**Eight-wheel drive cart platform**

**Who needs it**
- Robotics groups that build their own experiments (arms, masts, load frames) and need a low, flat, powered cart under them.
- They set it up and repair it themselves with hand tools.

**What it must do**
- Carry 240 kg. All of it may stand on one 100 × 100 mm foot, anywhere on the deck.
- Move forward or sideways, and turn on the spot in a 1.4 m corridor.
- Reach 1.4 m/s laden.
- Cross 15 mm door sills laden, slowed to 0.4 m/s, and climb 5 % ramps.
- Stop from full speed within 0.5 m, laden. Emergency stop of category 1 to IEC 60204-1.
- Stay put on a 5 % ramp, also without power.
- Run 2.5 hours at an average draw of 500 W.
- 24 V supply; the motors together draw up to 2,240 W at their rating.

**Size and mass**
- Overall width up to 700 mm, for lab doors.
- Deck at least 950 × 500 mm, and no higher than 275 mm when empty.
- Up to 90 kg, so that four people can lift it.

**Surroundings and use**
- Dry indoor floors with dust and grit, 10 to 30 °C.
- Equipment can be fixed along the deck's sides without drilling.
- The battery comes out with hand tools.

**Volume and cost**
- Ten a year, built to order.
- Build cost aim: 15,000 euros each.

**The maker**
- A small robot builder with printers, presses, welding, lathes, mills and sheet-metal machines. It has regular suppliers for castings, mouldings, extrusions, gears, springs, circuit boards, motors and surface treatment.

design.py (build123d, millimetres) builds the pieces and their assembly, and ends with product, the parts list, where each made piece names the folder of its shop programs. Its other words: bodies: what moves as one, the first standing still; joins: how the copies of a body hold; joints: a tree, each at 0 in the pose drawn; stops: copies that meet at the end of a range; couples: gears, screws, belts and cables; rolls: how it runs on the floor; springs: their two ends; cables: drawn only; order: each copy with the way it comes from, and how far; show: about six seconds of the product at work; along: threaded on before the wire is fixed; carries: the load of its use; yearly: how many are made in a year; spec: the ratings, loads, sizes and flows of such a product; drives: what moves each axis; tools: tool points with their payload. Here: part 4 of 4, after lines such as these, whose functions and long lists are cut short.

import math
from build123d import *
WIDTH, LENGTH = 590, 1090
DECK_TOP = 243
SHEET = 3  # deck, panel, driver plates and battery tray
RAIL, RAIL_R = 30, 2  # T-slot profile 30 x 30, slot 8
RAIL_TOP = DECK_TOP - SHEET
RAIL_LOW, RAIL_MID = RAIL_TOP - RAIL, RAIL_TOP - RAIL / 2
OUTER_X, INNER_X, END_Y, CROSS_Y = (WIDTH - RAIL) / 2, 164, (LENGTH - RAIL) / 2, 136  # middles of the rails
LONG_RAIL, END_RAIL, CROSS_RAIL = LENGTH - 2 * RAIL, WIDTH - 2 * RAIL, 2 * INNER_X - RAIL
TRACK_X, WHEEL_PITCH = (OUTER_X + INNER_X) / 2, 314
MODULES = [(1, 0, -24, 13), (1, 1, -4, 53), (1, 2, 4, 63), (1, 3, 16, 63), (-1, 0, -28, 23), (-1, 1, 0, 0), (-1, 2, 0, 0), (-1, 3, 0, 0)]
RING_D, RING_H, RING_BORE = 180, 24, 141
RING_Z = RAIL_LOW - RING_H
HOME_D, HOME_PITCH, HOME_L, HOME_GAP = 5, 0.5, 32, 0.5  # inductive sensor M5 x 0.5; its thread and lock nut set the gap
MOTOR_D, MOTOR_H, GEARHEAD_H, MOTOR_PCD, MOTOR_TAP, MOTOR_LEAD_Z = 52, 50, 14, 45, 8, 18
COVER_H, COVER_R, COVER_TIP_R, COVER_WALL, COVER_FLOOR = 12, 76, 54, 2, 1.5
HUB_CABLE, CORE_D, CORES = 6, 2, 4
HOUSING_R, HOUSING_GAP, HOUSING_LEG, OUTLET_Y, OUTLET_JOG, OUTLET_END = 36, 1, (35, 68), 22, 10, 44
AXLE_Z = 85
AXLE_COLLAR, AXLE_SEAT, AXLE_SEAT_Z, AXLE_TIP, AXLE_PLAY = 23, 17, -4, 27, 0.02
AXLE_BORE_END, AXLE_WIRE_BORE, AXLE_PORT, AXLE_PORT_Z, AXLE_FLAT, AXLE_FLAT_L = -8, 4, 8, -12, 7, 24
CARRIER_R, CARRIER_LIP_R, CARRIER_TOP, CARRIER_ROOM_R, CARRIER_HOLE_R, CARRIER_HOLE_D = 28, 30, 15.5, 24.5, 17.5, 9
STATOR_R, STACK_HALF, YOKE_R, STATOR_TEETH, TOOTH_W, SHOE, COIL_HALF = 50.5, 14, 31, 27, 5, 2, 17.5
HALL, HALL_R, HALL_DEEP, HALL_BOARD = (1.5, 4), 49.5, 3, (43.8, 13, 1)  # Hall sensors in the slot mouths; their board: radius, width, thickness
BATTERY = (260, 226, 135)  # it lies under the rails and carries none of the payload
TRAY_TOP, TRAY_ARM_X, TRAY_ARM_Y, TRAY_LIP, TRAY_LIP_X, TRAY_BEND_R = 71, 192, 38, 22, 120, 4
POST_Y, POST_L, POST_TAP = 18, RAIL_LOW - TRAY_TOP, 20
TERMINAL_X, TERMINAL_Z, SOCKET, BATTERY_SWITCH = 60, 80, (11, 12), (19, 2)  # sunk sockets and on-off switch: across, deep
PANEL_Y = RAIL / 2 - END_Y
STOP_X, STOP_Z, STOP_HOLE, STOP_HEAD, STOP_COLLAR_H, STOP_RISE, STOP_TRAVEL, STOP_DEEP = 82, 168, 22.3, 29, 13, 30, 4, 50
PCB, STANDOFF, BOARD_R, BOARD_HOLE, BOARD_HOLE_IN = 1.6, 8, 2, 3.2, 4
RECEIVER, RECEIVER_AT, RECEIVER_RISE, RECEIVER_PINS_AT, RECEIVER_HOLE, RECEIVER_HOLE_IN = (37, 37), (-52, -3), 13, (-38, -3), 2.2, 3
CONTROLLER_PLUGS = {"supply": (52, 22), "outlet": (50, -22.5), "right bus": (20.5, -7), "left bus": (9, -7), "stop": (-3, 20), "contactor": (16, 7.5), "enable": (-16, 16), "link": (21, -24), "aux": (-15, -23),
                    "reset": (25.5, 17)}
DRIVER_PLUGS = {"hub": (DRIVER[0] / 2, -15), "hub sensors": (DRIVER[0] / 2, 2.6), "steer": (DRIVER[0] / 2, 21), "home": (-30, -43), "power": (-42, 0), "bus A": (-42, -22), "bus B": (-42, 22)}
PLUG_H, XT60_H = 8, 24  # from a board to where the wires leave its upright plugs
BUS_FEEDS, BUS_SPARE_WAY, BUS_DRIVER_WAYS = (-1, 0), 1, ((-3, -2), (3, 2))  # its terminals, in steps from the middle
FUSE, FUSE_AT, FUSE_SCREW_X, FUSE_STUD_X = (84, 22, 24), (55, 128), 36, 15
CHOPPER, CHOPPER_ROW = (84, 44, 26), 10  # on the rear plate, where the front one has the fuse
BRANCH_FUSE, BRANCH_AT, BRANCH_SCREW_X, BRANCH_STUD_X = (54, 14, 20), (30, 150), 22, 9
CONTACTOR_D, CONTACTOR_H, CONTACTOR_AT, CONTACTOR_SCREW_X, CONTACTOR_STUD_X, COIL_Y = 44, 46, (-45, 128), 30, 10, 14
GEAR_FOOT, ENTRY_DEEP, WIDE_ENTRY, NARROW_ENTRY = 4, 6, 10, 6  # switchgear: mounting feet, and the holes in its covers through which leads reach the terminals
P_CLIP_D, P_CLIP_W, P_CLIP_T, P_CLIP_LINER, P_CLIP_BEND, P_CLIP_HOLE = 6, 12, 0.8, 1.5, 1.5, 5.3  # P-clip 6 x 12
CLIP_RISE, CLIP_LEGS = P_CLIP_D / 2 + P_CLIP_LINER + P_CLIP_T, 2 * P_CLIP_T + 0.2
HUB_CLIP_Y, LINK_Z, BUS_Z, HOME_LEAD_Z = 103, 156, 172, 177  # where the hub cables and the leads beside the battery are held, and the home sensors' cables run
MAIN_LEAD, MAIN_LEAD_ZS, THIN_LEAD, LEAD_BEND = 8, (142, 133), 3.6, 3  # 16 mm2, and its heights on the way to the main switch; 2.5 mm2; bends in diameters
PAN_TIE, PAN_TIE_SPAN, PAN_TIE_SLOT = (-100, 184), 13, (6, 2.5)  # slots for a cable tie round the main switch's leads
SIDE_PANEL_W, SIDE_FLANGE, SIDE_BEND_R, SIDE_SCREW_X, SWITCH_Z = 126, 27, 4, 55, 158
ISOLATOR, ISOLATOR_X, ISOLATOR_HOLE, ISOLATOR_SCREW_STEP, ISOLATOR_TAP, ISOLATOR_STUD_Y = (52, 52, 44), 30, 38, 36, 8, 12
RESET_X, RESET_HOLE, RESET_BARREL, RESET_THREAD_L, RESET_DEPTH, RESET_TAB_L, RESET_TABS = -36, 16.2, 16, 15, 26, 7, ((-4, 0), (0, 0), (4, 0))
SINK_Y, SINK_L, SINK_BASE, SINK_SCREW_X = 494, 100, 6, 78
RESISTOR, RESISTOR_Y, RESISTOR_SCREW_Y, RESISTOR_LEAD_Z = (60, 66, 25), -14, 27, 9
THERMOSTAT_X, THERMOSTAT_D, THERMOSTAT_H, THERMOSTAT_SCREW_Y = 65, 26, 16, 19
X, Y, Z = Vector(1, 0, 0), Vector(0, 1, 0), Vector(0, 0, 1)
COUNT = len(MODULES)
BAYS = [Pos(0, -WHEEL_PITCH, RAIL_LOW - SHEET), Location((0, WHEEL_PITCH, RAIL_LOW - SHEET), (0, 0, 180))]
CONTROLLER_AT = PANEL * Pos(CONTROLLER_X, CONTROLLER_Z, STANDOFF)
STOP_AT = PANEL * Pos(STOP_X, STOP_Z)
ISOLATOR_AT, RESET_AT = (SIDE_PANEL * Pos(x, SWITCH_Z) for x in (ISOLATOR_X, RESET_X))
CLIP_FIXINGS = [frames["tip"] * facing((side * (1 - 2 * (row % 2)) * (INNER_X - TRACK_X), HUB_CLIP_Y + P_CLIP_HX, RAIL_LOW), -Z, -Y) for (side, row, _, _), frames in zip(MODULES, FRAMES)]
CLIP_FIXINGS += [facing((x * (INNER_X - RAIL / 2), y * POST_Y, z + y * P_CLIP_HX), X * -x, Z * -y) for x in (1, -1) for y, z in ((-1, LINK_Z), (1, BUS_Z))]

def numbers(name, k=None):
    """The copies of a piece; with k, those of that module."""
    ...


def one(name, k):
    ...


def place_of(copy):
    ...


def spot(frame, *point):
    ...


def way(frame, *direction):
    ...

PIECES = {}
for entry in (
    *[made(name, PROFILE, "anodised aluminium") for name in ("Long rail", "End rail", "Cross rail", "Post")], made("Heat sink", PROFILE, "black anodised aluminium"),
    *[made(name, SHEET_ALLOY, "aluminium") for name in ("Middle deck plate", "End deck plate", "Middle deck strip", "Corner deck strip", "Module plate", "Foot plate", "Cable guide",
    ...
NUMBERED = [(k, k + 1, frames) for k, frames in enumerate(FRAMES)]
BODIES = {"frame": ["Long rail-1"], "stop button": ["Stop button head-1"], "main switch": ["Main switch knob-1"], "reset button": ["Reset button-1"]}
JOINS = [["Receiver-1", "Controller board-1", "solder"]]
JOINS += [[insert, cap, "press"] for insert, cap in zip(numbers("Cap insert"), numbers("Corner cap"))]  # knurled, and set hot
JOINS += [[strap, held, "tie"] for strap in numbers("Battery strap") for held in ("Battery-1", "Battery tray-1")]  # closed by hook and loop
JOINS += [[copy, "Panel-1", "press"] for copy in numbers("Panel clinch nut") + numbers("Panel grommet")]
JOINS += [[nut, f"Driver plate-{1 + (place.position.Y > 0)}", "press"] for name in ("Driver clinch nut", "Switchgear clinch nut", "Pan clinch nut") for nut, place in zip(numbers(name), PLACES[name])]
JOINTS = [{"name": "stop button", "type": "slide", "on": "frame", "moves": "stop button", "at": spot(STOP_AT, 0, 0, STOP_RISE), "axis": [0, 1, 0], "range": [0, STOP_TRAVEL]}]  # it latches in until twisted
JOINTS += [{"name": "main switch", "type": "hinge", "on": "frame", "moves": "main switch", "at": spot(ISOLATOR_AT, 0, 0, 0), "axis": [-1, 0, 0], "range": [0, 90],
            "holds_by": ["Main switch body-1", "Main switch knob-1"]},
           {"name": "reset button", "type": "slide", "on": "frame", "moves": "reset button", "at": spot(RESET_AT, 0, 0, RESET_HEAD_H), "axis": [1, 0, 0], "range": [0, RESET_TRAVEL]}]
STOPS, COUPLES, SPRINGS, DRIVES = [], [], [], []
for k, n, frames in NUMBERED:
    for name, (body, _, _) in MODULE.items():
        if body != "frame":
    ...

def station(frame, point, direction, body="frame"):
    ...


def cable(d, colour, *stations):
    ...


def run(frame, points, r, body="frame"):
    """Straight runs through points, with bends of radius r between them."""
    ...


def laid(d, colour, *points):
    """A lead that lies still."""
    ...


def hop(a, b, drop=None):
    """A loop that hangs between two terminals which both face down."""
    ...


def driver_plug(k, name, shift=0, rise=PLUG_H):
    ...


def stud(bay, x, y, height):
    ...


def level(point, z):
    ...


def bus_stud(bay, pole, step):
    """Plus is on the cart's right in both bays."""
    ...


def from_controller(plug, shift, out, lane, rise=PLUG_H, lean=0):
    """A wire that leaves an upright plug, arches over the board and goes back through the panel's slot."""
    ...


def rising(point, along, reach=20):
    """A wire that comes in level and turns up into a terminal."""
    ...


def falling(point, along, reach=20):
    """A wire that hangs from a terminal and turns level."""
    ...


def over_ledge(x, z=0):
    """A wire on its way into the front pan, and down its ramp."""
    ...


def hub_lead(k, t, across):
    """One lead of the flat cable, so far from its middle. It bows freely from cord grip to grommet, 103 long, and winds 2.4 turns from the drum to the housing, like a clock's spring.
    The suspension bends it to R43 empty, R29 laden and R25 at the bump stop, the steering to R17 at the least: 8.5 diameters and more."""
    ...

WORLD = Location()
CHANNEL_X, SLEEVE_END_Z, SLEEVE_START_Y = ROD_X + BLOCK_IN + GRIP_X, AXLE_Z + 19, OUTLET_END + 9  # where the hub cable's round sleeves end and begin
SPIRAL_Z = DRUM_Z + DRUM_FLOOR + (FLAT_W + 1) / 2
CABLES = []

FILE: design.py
for k, n, frames in NUMBERED:
    side, swivel, driver = frames["side"], frames["swivel"], frames["driver"]
    t = MODULES[k][0] * (1 - 2 * (MODULES[k][1] % 2))  # the way to the plate's tip
    slider, home = f"slider {n}", driver_plug(k, "home")
    CABLES += [
        cable(HUB_CABLE, "black", *run(swivel, [(AXLE_PORT_Z, 0, AXLE_Z), (CHANNEL_X, 0, AXLE_Z), (CHANNEL_X, 0, SLEEVE_END_Z)], SLEEVE_END_Z - AXLE_Z, slider)),
        *[cable(CORE_D, "black", *hub_lead(k, t, CORE_D * (i - (CORES - 1) / 2))) for i in range(CORES)],  # three phases of 1.3 mm2, and eight signal cores
        cable(HUB_CABLE, "black", station(side, (OUTLET_JOG + CORE_D / 2 - HOUSING_R, SLEEVE_START_Y * t, SPIRAL_Z), (0, t, 0)), station(side, (-25, 86 * t, RAIL_LOW + 8), (-0.25, t, -0.9)),
              *[station(side, (INNER_X - TRACK_X + x, HUB_CLIP_Y * t, RAIL_LOW - CLIP_RISE), -X) for x in (P_CLIP_W / 2, -P_CLIP_W / 2)], station(driver, (*DRIVER_PLUGS["hub"], PCB + 4), -X)),
        cable(2.5, "grey", station(side, (INNER_X - TRACK_X - P_CLIP_W / 2, HUB_CLIP_Y * t, RAIL_LOW - CLIP_RISE), -X), station(driver, (*DRIVER_PLUGS["hub sensors"], PCB + 2), -X)),
        cable(4.5, "grey", station(frames["motor"], (-MOTOR_D / 2 - 1, 0, MOTOR_LEAD_Z), -X), station(side, (-66, (128 if t < 0 else 104) * t, RING_Z + 6), (-1, 0 if t < 0 else -0.6, 0)),
              station(driver, (*DRIVER_PLUGS["steer"], PCB + 4), -X)),
        laid(2.5, "grey", *[spot(place_of(one("Home sensor", k)), 0, 0, HOME_L + on) for on in (0, 26)], spot(side, -120, 32 + 25 * t, HOME_LEAD_Z + 3),
             (spot(side, -120, 0, 0)[0], home[1], HOME_LEAD_Z), level(home, HOME_LEAD_Z), home),
        *[cable(CORE_D, colour, station(frames["hub"], (x, 0, AXLE_PORT_Z), Y, slider), station(frames["hub"], (x, AXLE_COLLAR / 2 + 1, AXLE_PORT_Z), Y, slider),
                station(frames["hub"], (2 * x, CARRIER_ROOM_R - 0.5, -STACK_HALF - 1.3), (x / 8, 1, 0), slider), station(frames["hub"], (2.6 * x, YOKE_R - 2, -STACK_HALF - 1.3), (x / 8, 1, 0), slider))
          for x, colour in ((-2.1, "blue"), (0, "yellow"), (2.1, "green"))],
        cable(1.6, "grey", station(frames["hub"], (0, 0, AXLE_PORT_Z - 2), Y, slider), station(frames["hub"], (0, AXLE_COLLAR / 2 + 1, AXLE_PORT_Z - 2), Y, slider),
              *[station(frames["hub"], (0, r, -COIL_HALF - 0.9), Y, slider) for r in (CARRIER_ROOM_R + 2, HALL_BOARD[0] - HALL_BOARD[1] / 2)]),
        cable(2, "white", station(frames["hub"], (0, 0, AXLE_PORT_Z), Z, slider), station(frames["hub"], (0, 0, AXLE_TIP), Z, slider)),
    ]
    bay, row = divmod(MODULES[k][1], 2)
    step = BUS_DRIVER_WAYS[row != bay][k >= COUNT / 2]
    CABLES += [cable(THIN_LEAD, colour, *hop(bus_stud(bay, pole, step), driver_plug(k, "power", 3.6 * pole, XT60_H))) for pole, colour in ((1, "red"), (-1, "black"))]
for pole, colour, first in ((1, "red", 0), (-1, "black", COUNT // 2)):
    gap, corner = BATTERY[0] / 2 + 9, BATTERY[1] / 2
    beside = lambda z: [station(WORLD, (pole * (gap - 50), -corner - 62, z), (pole, 1, 0)), station(WORLD, (pole * gap, 15 - corner, z), (pole * 0.15, 1, 0)),
                        *[station(WORLD, (pole * (INNER_X - RAIL / 2 - CLIP_RISE), s * (POST_Y + P_CLIP_W / 2), z), Y) for s in (-1, 1)],
                        station(WORLD, (pole * gap, corner - 15, z), (-pole * 0.15, 1, 0)), station(WORLD, (pole * (gap - 50), corner + 62, z), (-pole, 1, 0))]
    CABLES += [cable(P_CLIP_D, colour, station(WORLD, bus_stud(0, pole, BUS_FEEDS[0]), -Z), station(WORLD, (pole * 48, 6 - WHEEL_PITCH, LINK_Z - 6), (pole * 0.9, 1, 0)), *beside(LINK_Z),
                     *rising(bus_stud(1, pole, BUS_FEEDS[0]), (-pole * 0.5, 1, 0), 35))]
    out_of, into = (("bus A", "bus B"), ("bus B", "bus A"))[pole < 0]
    CABLES += [cable(3, "grey", *hop(driver_plug(first + row, out_of), driver_plug(first + row + 1, into))) for row in (0, 2)]
    CABLES += [cable(P_CLIP_D, "grey", *falling(driver_plug(first + 1, out_of), (pole, 0.6, 0), 22), *beside(BUS_Z), *rising(driver_plug(first + 2, into), (-pole, 0.6, 0), 22))]
FUSE_STUDS = [stud(0, FUSE_AT[0] + s * FUSE_STUD_X, FUSE_AT[1], FUSE[2]) for s in (1, -1)]
BRANCH_STUDS = [stud(0, BRANCH_AT[0] + s * BRANCH_STUD_X, BRANCH_AT[1], BRANCH_FUSE[2]) for s in (1, -1)]
CONTACTOR_STUDS = [stud(0, CONTACTOR_AT[0] + s * CONTACTOR_STUD_X, CONTACTOR_AT[1], CONTACTOR_H) for s in (1, -1)]
CHOPPER_STUDS, BURN_STUDS = ([stud(1, FUSE_AT[0] + s * FUSE_STUD_X, FUSE_AT[1] + row * CHOPPER_ROW, CHOPPER[2]) for s in (-1, 1)] for row in (-1, 1))
COIL_ENTRY = stud(0, CONTACTOR_AT[0], CONTACTOR_AT[1] - COIL_Y, CONTACTOR_H)
TERMINALS = [(s * TERMINAL_X, SOCKET[1] - BATTERY[1] / 2, TRAY_TOP + TERMINAL_Z) for s in (1, -1)]
STOP_TERMINALS = [spot(STOP_AT, x, y, 2 - STOP_DEEP) for x in (7.5, -7.5) for y in (14, -14)]
SWITCH_STUDS = [spot(ISOLATOR_AT, 0, s * ISOLATOR_STUD_Y, ENTRY_DEEP - SHEET - ISOLATOR[2]) for s in (1, -1)]
RESET_TERMINAL = spot(RESET_AT, 0, 0, 2 - RESET_DEPTH - RESET_TAB_L)
TIE_Y, BURN_Y, BURN_Z, RISER_Y = PAN_TIE[1] - WHEEL_PITCH, SINK_Y + RESISTOR_Y, RAIL_LOW + RESISTOR_LEAD_Z, SINK_Y - SINK_L / 2 - 6
RESISTOR_END, THERMOSTAT_END = RESISTOR[0] / 2 - ENTRY_DEEP, THERMOSTAT_D / 2 - ENTRY_DEEP


def to_switch(z, terminal):
    """From the tie in the front pan, round the battery's corner and in front of the post."""
    return [(-BATTERY[0] / 2, TIE_Y, z), (-152, -80, z), (-196, terminal[1], terminal[2]), terminal]


def to_sink(terminal, x):
    """From the chopper along the rear pan, and up between driver plate and heat sink."""
    return [terminal, level(terminal, 140), (x, WHEEL_PITCH, 140), (x, RISER_Y - 18, 179), (x, RISER_Y, 181), (x, RISER_Y, BURN_Z)]


CABLES += [
    cable(MAIN_LEAD, "red", station(WORLD, TERMINALS[0], -Y), *rising(FUSE_STUDS[0], (0.2, -1, 0), 34)),
    *[laid(MAIN_LEAD, "red", start, level(start, z), (start[0] - 35, TIE_Y, z), *to_switch(z, end)) for start, z, end in zip((FUSE_STUDS[1], CONTACTOR_STUDS[0]), MAIN_LEAD_ZS, SWITCH_STUDS)],
    cable(MAIN_LEAD, "red", *hop(CONTACTOR_STUDS[1], bus_stud(0, 1, BUS_FEEDS[1]), 30)),
    laid(MAIN_LEAD, "black", TERMINALS[1], (-TERMINAL_X, -135, TERMINALS[1][2]), (-84, -190, TERMINALS[1][2] - 4), (-84, -250, 142), level(bus_stud(0, -1, BUS_FEEDS[1]), 142), bus_stud(0, -1, BUS_FEEDS[1])),
    *[cable(THIN_LEAD, colour, *hop(bus_stud(1, pole, BUS_SPARE_WAY), terminal)) for pole, colour, terminal in zip((1, -1), ("red", "black"), CHOPPER_STUDS)],
    laid(THIN_LEAD, "white", *to_sink(BURN_STUDS[1], -76), (-76, BURN_Y, BURN_Z), (-RESISTOR_END, BURN_Y, BURN_Z)),
    laid(THIN_LEAD, "white", (RESISTOR_END, BURN_Y, BURN_Z), (THERMOSTAT_X - THERMOSTAT_END, BURN_Y, BURN_Z)),
    laid(THIN_LEAD, "white", *to_sink(BURN_STUDS[0], -46), (96, RISER_Y, BURN_Z), (96, BURN_Y, BURN_Z), (THERMOSTAT_X + THERMOSTAT_END, BURN_Y, BURN_Z)),
    *[cable(2, colour, *from_controller(plug, (-1, 2 * pin - 7), out - 2.5 * i, lane + 2.4 * i, lean=8), *rising(driver_plug(k, into, 2.5 * i - 5), Y, 14))
      for plug, out, lane, k, into, colours in (("right bus", 34, -9, 0, "bus B", ("blue", "yellow", "white", "black", "red")), ("left bus", 36, -21.5, COUNT // 2, "bus A", ("blue", "green", "white", "black", "red")))
      for i, (pin, colour) in enumerate(zip((0, 2, 4, 6, 7), colours))],
    *[cable(2, colour, *from_controller("stop", (3.75 - 2.5 * i, 0), 17, -24.5 - 2.4 * i), station(WORLD, (30, PANEL_Y + 68 - 3 * i, terminal[2] + 10), X), station(WORLD, terminal, -Y))
      for i, (colour, terminal) in enumerate(zip(("red", "red", "black", "black"), STOP_TERMINALS))],
    cable(3, "black", *from_controller("reset", (0, 0), 20, 21.5), *over_ledge(-44),
          *run(WORLD, [(-98, -290, 140), (-98, TIE_Y - 9, 149), *to_switch(149, level(SWITCH_STUDS[0], 178))[:-1], (-200, RESET_TERMINAL[1], SWITCH_Z), RESET_TERMINAL], 12)),
    cable(4, "black", *from_controller("contactor", (-1.25, 0), 24, 4.5), *over_ledge(-26), *rising(COIL_ENTRY, (-0.3, 1, 0))),
    cable(2, "red", *from_controller("contactor", (5, 0), 22, 8.5), *over_ledge(28), *rising(bus_stud(0, 1, BUS_SPARE_WAY), (-0.5, 1, 0), 24)),
    cable(2.6, "#1f9e86", *from_controller("supply", (3.6, 0), 36, 17, XT60_H), *over_ledge(44), station(WORLD, (30, 80 - WHEEL_PITCH, 160), (-0.2, 1, 0.1)), *rising(BRANCH_STUDS[1], Y)),
    cable(2.6, "red", *hop(CONTACTOR_STUDS[0], BRANCH_STUDS[0], 14)),
    cable(2.6, "#1f9e86", *from_controller("supply", (-3.6, 0), 36, 12.5, XT60_H), *over_ledge(3), *rising(bus_stud(0, -1, BUS_SPARE_WAY), (-0.5, 1, 0), 24)),
    *[cable(2, colour, station(CONTROLLER_AT, (CONTROLLER_PLUGS["enable"][0] + u, CONTROLLER_PLUGS["enable"][1], PCB + PLUG_H), Z), station(CONTROLLER_AT, (u - 2, -5, 30), (1, -1.2, 0)),
            station(CONTROLLER_AT, (CONTROLLER_PLUGS["link"][0] + u, CONTROLLER_PLUGS["link"][1], PCB + PLUG_H), -Z)) for u, colour in ((-1.2, "red"), (1.2, "black"))],
    *[cable(2, "black", station(CONTROLLER_AT, (CONTROLLER_PLUGS["aux"][0] + u, CONTROLLER_PLUGS["aux"][1], PCB + PLUG_H), Z), station(CONTROLLER_AT, (u - 24, -12, 29), (-1, 1, 0)),
            station(CONTROLLER_AT, (RECEIVER_AT[0] + 16, u - 2, RECEIVER_RISE + 2 * PCB), -Z)) for u in (-3, 0, 3)],
]


# Order of assembly; every screw into metal is set with medium threadlocker
def put(names, direction=None, travel=20):
    names = [names] if isinstance(names, str) else list(names)
    return {"put": names} if direction is None else {"put": names, "from": list(direction), "travel": travel}


def axially(names, travel=20):
    """Screws and pins, each along its own axis."""
    steps = {}
    for copy in names:
        steps.setdefault(tuple(v + 0 for v in way(place_of(copy), 0, 0, 1)), []).append(copy)
    return [put(some, direction, travel) for direction, some in steps.items()]


def loaded_rail(copy, length, middle=0):
    """A rail with its nuts slid in from one end, and set to a drilled template; their balls keep them there."""
    frame = (place_of(copy) * Pos(Z=middle)).inverse()
    inside = lambda nut: all(abs(v) < size / 2 for v, size in zip((frame * place_of(nut)).position, (RAIL, RAIL, length + 1)))
    nuts = [nut for nut in numbers("Slot nut") + numbers("Spare nut") if inside(nut)]
    return {"group": copy, "steps": [put(copy), put(nuts, way(place_of(copy), 0, 0, 1), length + 20)]}


ORDER = [loaded_rail(copy, length) for name, length in (("Long rail", LONG_RAIL), ("End rail", END_RAIL), ("Cross rail", CROSS_RAIL)) for copy in numbers(name)]
ORDER += [loaded_rail(post, POST_L, POST_L / 2) for post in numbers("Post")]
ORDER += [{"group": cap, "steps": [put(cap), put(insert, -Z)]} for cap, insert in zip(numbers("Corner cap"), numbers("Cap insert"))]
for k, n, frames in NUMBERED:
    out, inward, up = way(frames["hub"], 0, 0, 1), way(frames["hub"], 0, 0, -1), way(frames["hub"], 0, 1, 0)
    of = lambda *names: [copy for name in names for copy in numbers(name, k)]
    ORDER += [
        *[{"group": f"{cover} {n}", "steps": [put(of(cover)), put(of(f"{bearing} inner race", f"{bearing} outer race"), side)]}  # pressed in by the outer ring
          for cover, bearing, side in (("Inner cover", "Inboard bearing", out), ("Outer cover", "Outboard bearing", inward))],
        {"group": f"rotor {n}", "steps": [put(of("Rim")), put(of("Magnet ring"), inward, 40), put(of("Tyre"), out, 50), put(f"@Inner cover {n}", inward), *axially(of("Inner cover screw"))]},
        {"group": f"cap {n}", "steps": [put(of("Encoder cap")), put(of("Encoder magnet"), inward)]},
        {"group": f"block {n}", "steps": [put(of("Axle block")), put(of("Upper bush"), Z), put(of("Lower bush"), -Z)]},
        {"group": f"drum {n}", "steps": [put(of("Cable drum")), put(of("Swivel grommet"), inward, 12)]},  # put round the leads once their plugs are through
        {"group": f"hub {n}", "steps": [
            put(of("Axle")), put(of("Key", "Port grommet"), up), put(of("Stator carrier"), out, 45), put(of("Stator core", "Stator windings", "Hall board"), inward, 110),
            put(of("Wheel encoder"), out),  # wired through the axle while the motor is open
            put(f"@rotor {n}", inward, 120),  # its bearing rides on a guide sleeve over the shank, which keeps the magnets off the stator
            put(f"@Outer cover {n}", out), *axially(of("Outer cover screw")), put(f"@cap {n}", out), *axially(of("Cap screw")),
            put(f"@block {n}", inward, 60), *axially(of("Axle set screw")), put(of("Cord grip"), inward), put(of("Cable guide"), inward, 35), *axially(of("Guide screw"))]},
        {"group": f"motor {n}", "steps": [put(of("Steering motor", "Steering shaft")), put(of("Pinion"), -Z), *axially(of("Pinion set screw"))]},
        {"group": f"pulley {n}", "steps": [put(of("Swivel")), put(of("Clamp dowel"), Z), put(of("Belt"), Z, 35)]},
        {"group": f"module {n}", "steps": [
            put(of("Swivel ring")), put(of("Swivel bearing outer race", "Swivel bearing inner race"), -Z), put(of("Ring dowel"), -Z), put(of("Module plate"), -Z), *axially(of("Plate screw")),
            *axially(of("Stop pin"), 30), *axially(of("Home sensor"), 30), put(f"@motor {n}", Z, 45), put(f"@pulley {n}", -Z, 40), put(of("Clamp plate"), Z), *axially(of("Clamp screw")),
            *axially(of("Motor screw")),  # tightened while a spring balance pulls the motor along its slots, and the belt taut
            put(of("Guide rod"), -Z, 30), *axially(of("Rod screw")), put(of("Bump stop"), -Z, 115)]},
    ]
BRACKETS, BRACKET_SCREWS = numbers("Bracket"), numbers("Bracket screw")


def bracket_steps(first, reach=-2 * RAIL):
    """Four brackets; level screws come in from below, or with a positive reach from above."""
    steps = []
    for i in range(first, first + 4):
        out = way(place_of(BRACKETS[i]), 1, 1, 0)
        steps += [put(BRACKETS[i], out)]
        steps += [{"put": [copy], "path": [[30 * v for v in way(place_of(copy), 0, 0, 1)], [0, 0, reach]]} if out[2] == 0 else axially([copy], 12)[0] for copy in BRACKET_SCREWS[2 * i:2 * i + 2]]
    return steps


def rib_steps(k):
    return [put(f"@Cross rail-{k + 3}", Z, 40), *bracket_steps(16 + 4 * k, 2 * RAIL)]


ORDER += [{"group": side, "steps": [put(f"@Long rail-{rail}"), put(f"@Corner cap-{front}", -Y), put(f"@Corner cap-{rear}", Y)]} for side, rail, front, rear in (("right side", 1, 1, 2), ("left side", 2, 4, 3))]
ORDER += [put("@right side"), put("@End rail-1", -X), put("@End rail-2", -X), put("@left side", -X), *bracket_steps(0), put("@Long rail-3", Z, 40), put("@Long rail-4", Z, 40), *bracket_steps(4),
          put("@Cross rail-1", Z, 40), put("@Cross rail-2", Z, 40), *bracket_steps(8), *[step for k in range(4) for step in rib_steps(k)],
          *[put("@" + post, -Z) for post in numbers("Post")], *bracket_steps(12), *axially(numbers("Spare nut screw"))]
for k, n, frames in NUMBERED:
    of = lambda *names: [copy for name in names for copy in numbers(name, k)]
    ORDER += [put(f"@module {n}", -Z, 60), *axially(of("Module bolt"), 40), put(of("Spring"), -Z, 115), put(f"@hub {n}", -Z, 110), put(of("Foot plate"), -Z), *axially(of("Foot screw")),
              put(f"@drum {n}", Z, 50), *axially(of("Drum screw"), 45), put(of("Cable housing"), Z, 40), *axially(of("Housing screw"), 40)]
for k, n, frames in NUMBERED:
    for cover, screws, along in (("Pulley guard", "Guard screw", -54), ("Belt cover", "Belt cover screw", 60)):  # down, clear of the tyre, and out sideways
        path = [[0, 0, -COVER_H - 2], [along * v for v in way(frames["tip"], 0, 1, 0)], [RING_D * v for v in way(frames["side"], 1, 0, 0)]]
        ORDER += [{"put": numbers(cover, k), "path": path}, *axially(numbers(screws, k), 12)]
for band, liner, clip_screw, place in zip(numbers("Clip band"), numbers("Clip liner"), numbers("Clip screw"), CLIP_FIXINGS):
    from_below = [0, 0, -RAIL_TOP]
    ORDER += [{"put": [band, liner], "path": [[-math.copysign(2 * RAIL, place.position.X), 0, 0], from_below]},
              {"put": [clip_screw], "path": [[RAIL * v for v in way(place, 0, 0, 1)], from_below]} if way(place, 0, 0, 1)[2] == 0 else put(clip_screw, -Z, 12)]
for bay, plate in enumerate(numbers("Driver plate")):
    here = lambda name: [copy for copy in numbers(name) if (place_of(copy).position.Y > 0) == bay]
    gear = [copy for name in ("Distribution block", "Fuse holder", "Branch fuse holder", "Contactor", "Brake chopper") for copy in here(name)]
    ORDER += [{"group": plate, "steps": [put(plate), put(here("Driver clinch nut") + here("Switchgear clinch nut") + here("Pan clinch nut"), Z), *axially(here("Driver standoff")), put(here("Driver board"), -Z),
                                         *axially(here("Driver screw")), put(gear, -Z, 30), *axially(here("Switchgear screw")), *axially(here("Pan standoff") + here("Ledge standoff"))]},
              put("@" + plate, -Z, 40), *axially(numbers("Driver plate screw")[4 * bay:4 * bay + 4])]
ORDER += [
    {"group": "sink", "steps": [put("Heat sink-1"), put(["Braking resistor-1", "Thermostat-1"], Z), *axially(numbers("Resistor screw"), 35)]},  # both on thermal paste
    put("@sink", -Z, 40), *axially(numbers("Heat sink screw"), 45),
    {"group": "side panel", "steps": [put("Side panel-1"), put(["Main switch body-1", "Main switch knob-1"], X, 30), *axially(numbers("Main switch screw")),
                                      put(["Reset body-1", "Reset button-1"], -X, 40), put("Reset nut-1", X, 40)]},
    put("@side panel", -Z, 40), *axially(numbers("Side panel screw")),
    {"group": "panel", "steps": [put("Panel-1"), put(numbers("Panel clinch nut") + numbers("Panel grommet"), Y), *axially(numbers("Controller standoff")), put("Controller board-1", -Y),
                                 *axially(numbers("Controller screw")), put(["Receiver-1", "Receiver shield-1"], -Y),
                                 put(["Stop button body-1", "Stop button head-1"], -Y, 30), put("Stop button nut-1", Y), put(["Stop button adapter-1", "Stop button contacts-1"], Y)]},
    put("@panel", -Z, 45), *axially(numbers("Panel screw")), put("Battery tray-1", -Z, 40), *axially(numbers("Tray screw"), 25), put("Battery-1", Z, 180),
    {"put": numbers("Battery strap"), "in_place": "tied"}, *rib_steps(4),  # this rail lifts out with its brackets for a change of battery
    *[{"put": [pan], "path": [[0, 0, -RAIL], [0, math.copysign(2 * RAIL, place.position.Y), 0], [0, 0, -RAIL_TOP]]} for pan, place in zip(numbers("Bay pan"), BAYS)], *axially(numbers("Pan screw")),
    *[put(numbers(name), Z) for name in ("Middle deck plate", "End deck plate", "Middle deck strip", "Corner deck strip")], *axially(numbers("Deck screw")),
]


def steered(angle):
    """All wheels at angle(x, y) from straight ahead."""
    return {f"steer {n}": round(angle(frames["side"].position.X, frames["side"].position.Y) - MODULES[k][2], 1) for k, n, frames in NUMBERED}


product = {
    "name": "Eight-wheel drive cart platform",
    "yearly": 10,
    "pieces": PIECES,
    "bodies": BODIES,
    "joins": JOINS,
    "joints": JOINTS,
    "stops": STOPS,
    "couples": COUPLES,
    "springs": SPRINGS,
    "drives": DRIVES,
    "cables": CABLES,
    "order": ORDER,
    "rolls": {"along": [0, 1, 0], "wheels": [[f"drive {n}", one("Tyre", k)] for k, n, _ in NUMBERED]},
    "tools": [{"on": "Middle deck plate-1", "at": [0, 0, DECK_TOP], "payload_kg": 240}],
    "carries": [{"on": numbers("Middle deck plate") + numbers("End deck plate") + numbers("Middle deck strip") + numbers("Corner deck strip"), "newtons": 2350}],
    "show": [
        {"move": steered(lambda x, y: 0), "seconds": 0.8},
        {"move": {"roll": -500}, "seconds": 1.6},
        {"move": steered(lambda x, y: 90), "seconds": 1},
        {"move": steered(lambda x, y: math.degrees(math.atan(y / x))), "seconds": 1},
        {"move": steered(lambda x, y: 0), "seconds": 0.8},
        {"move": {"roll": 0}, "seconds": 1.4},
    ],
    "spec": {"size": [LENGTH, WIDTH, None], "grams": 73600, "volts": 24, "watts": 2240,
             "loads": [{"joint": "drive 1", "newton_metres": 16}, {"joint": "steer 1", "newton_metres": 15}]},
}
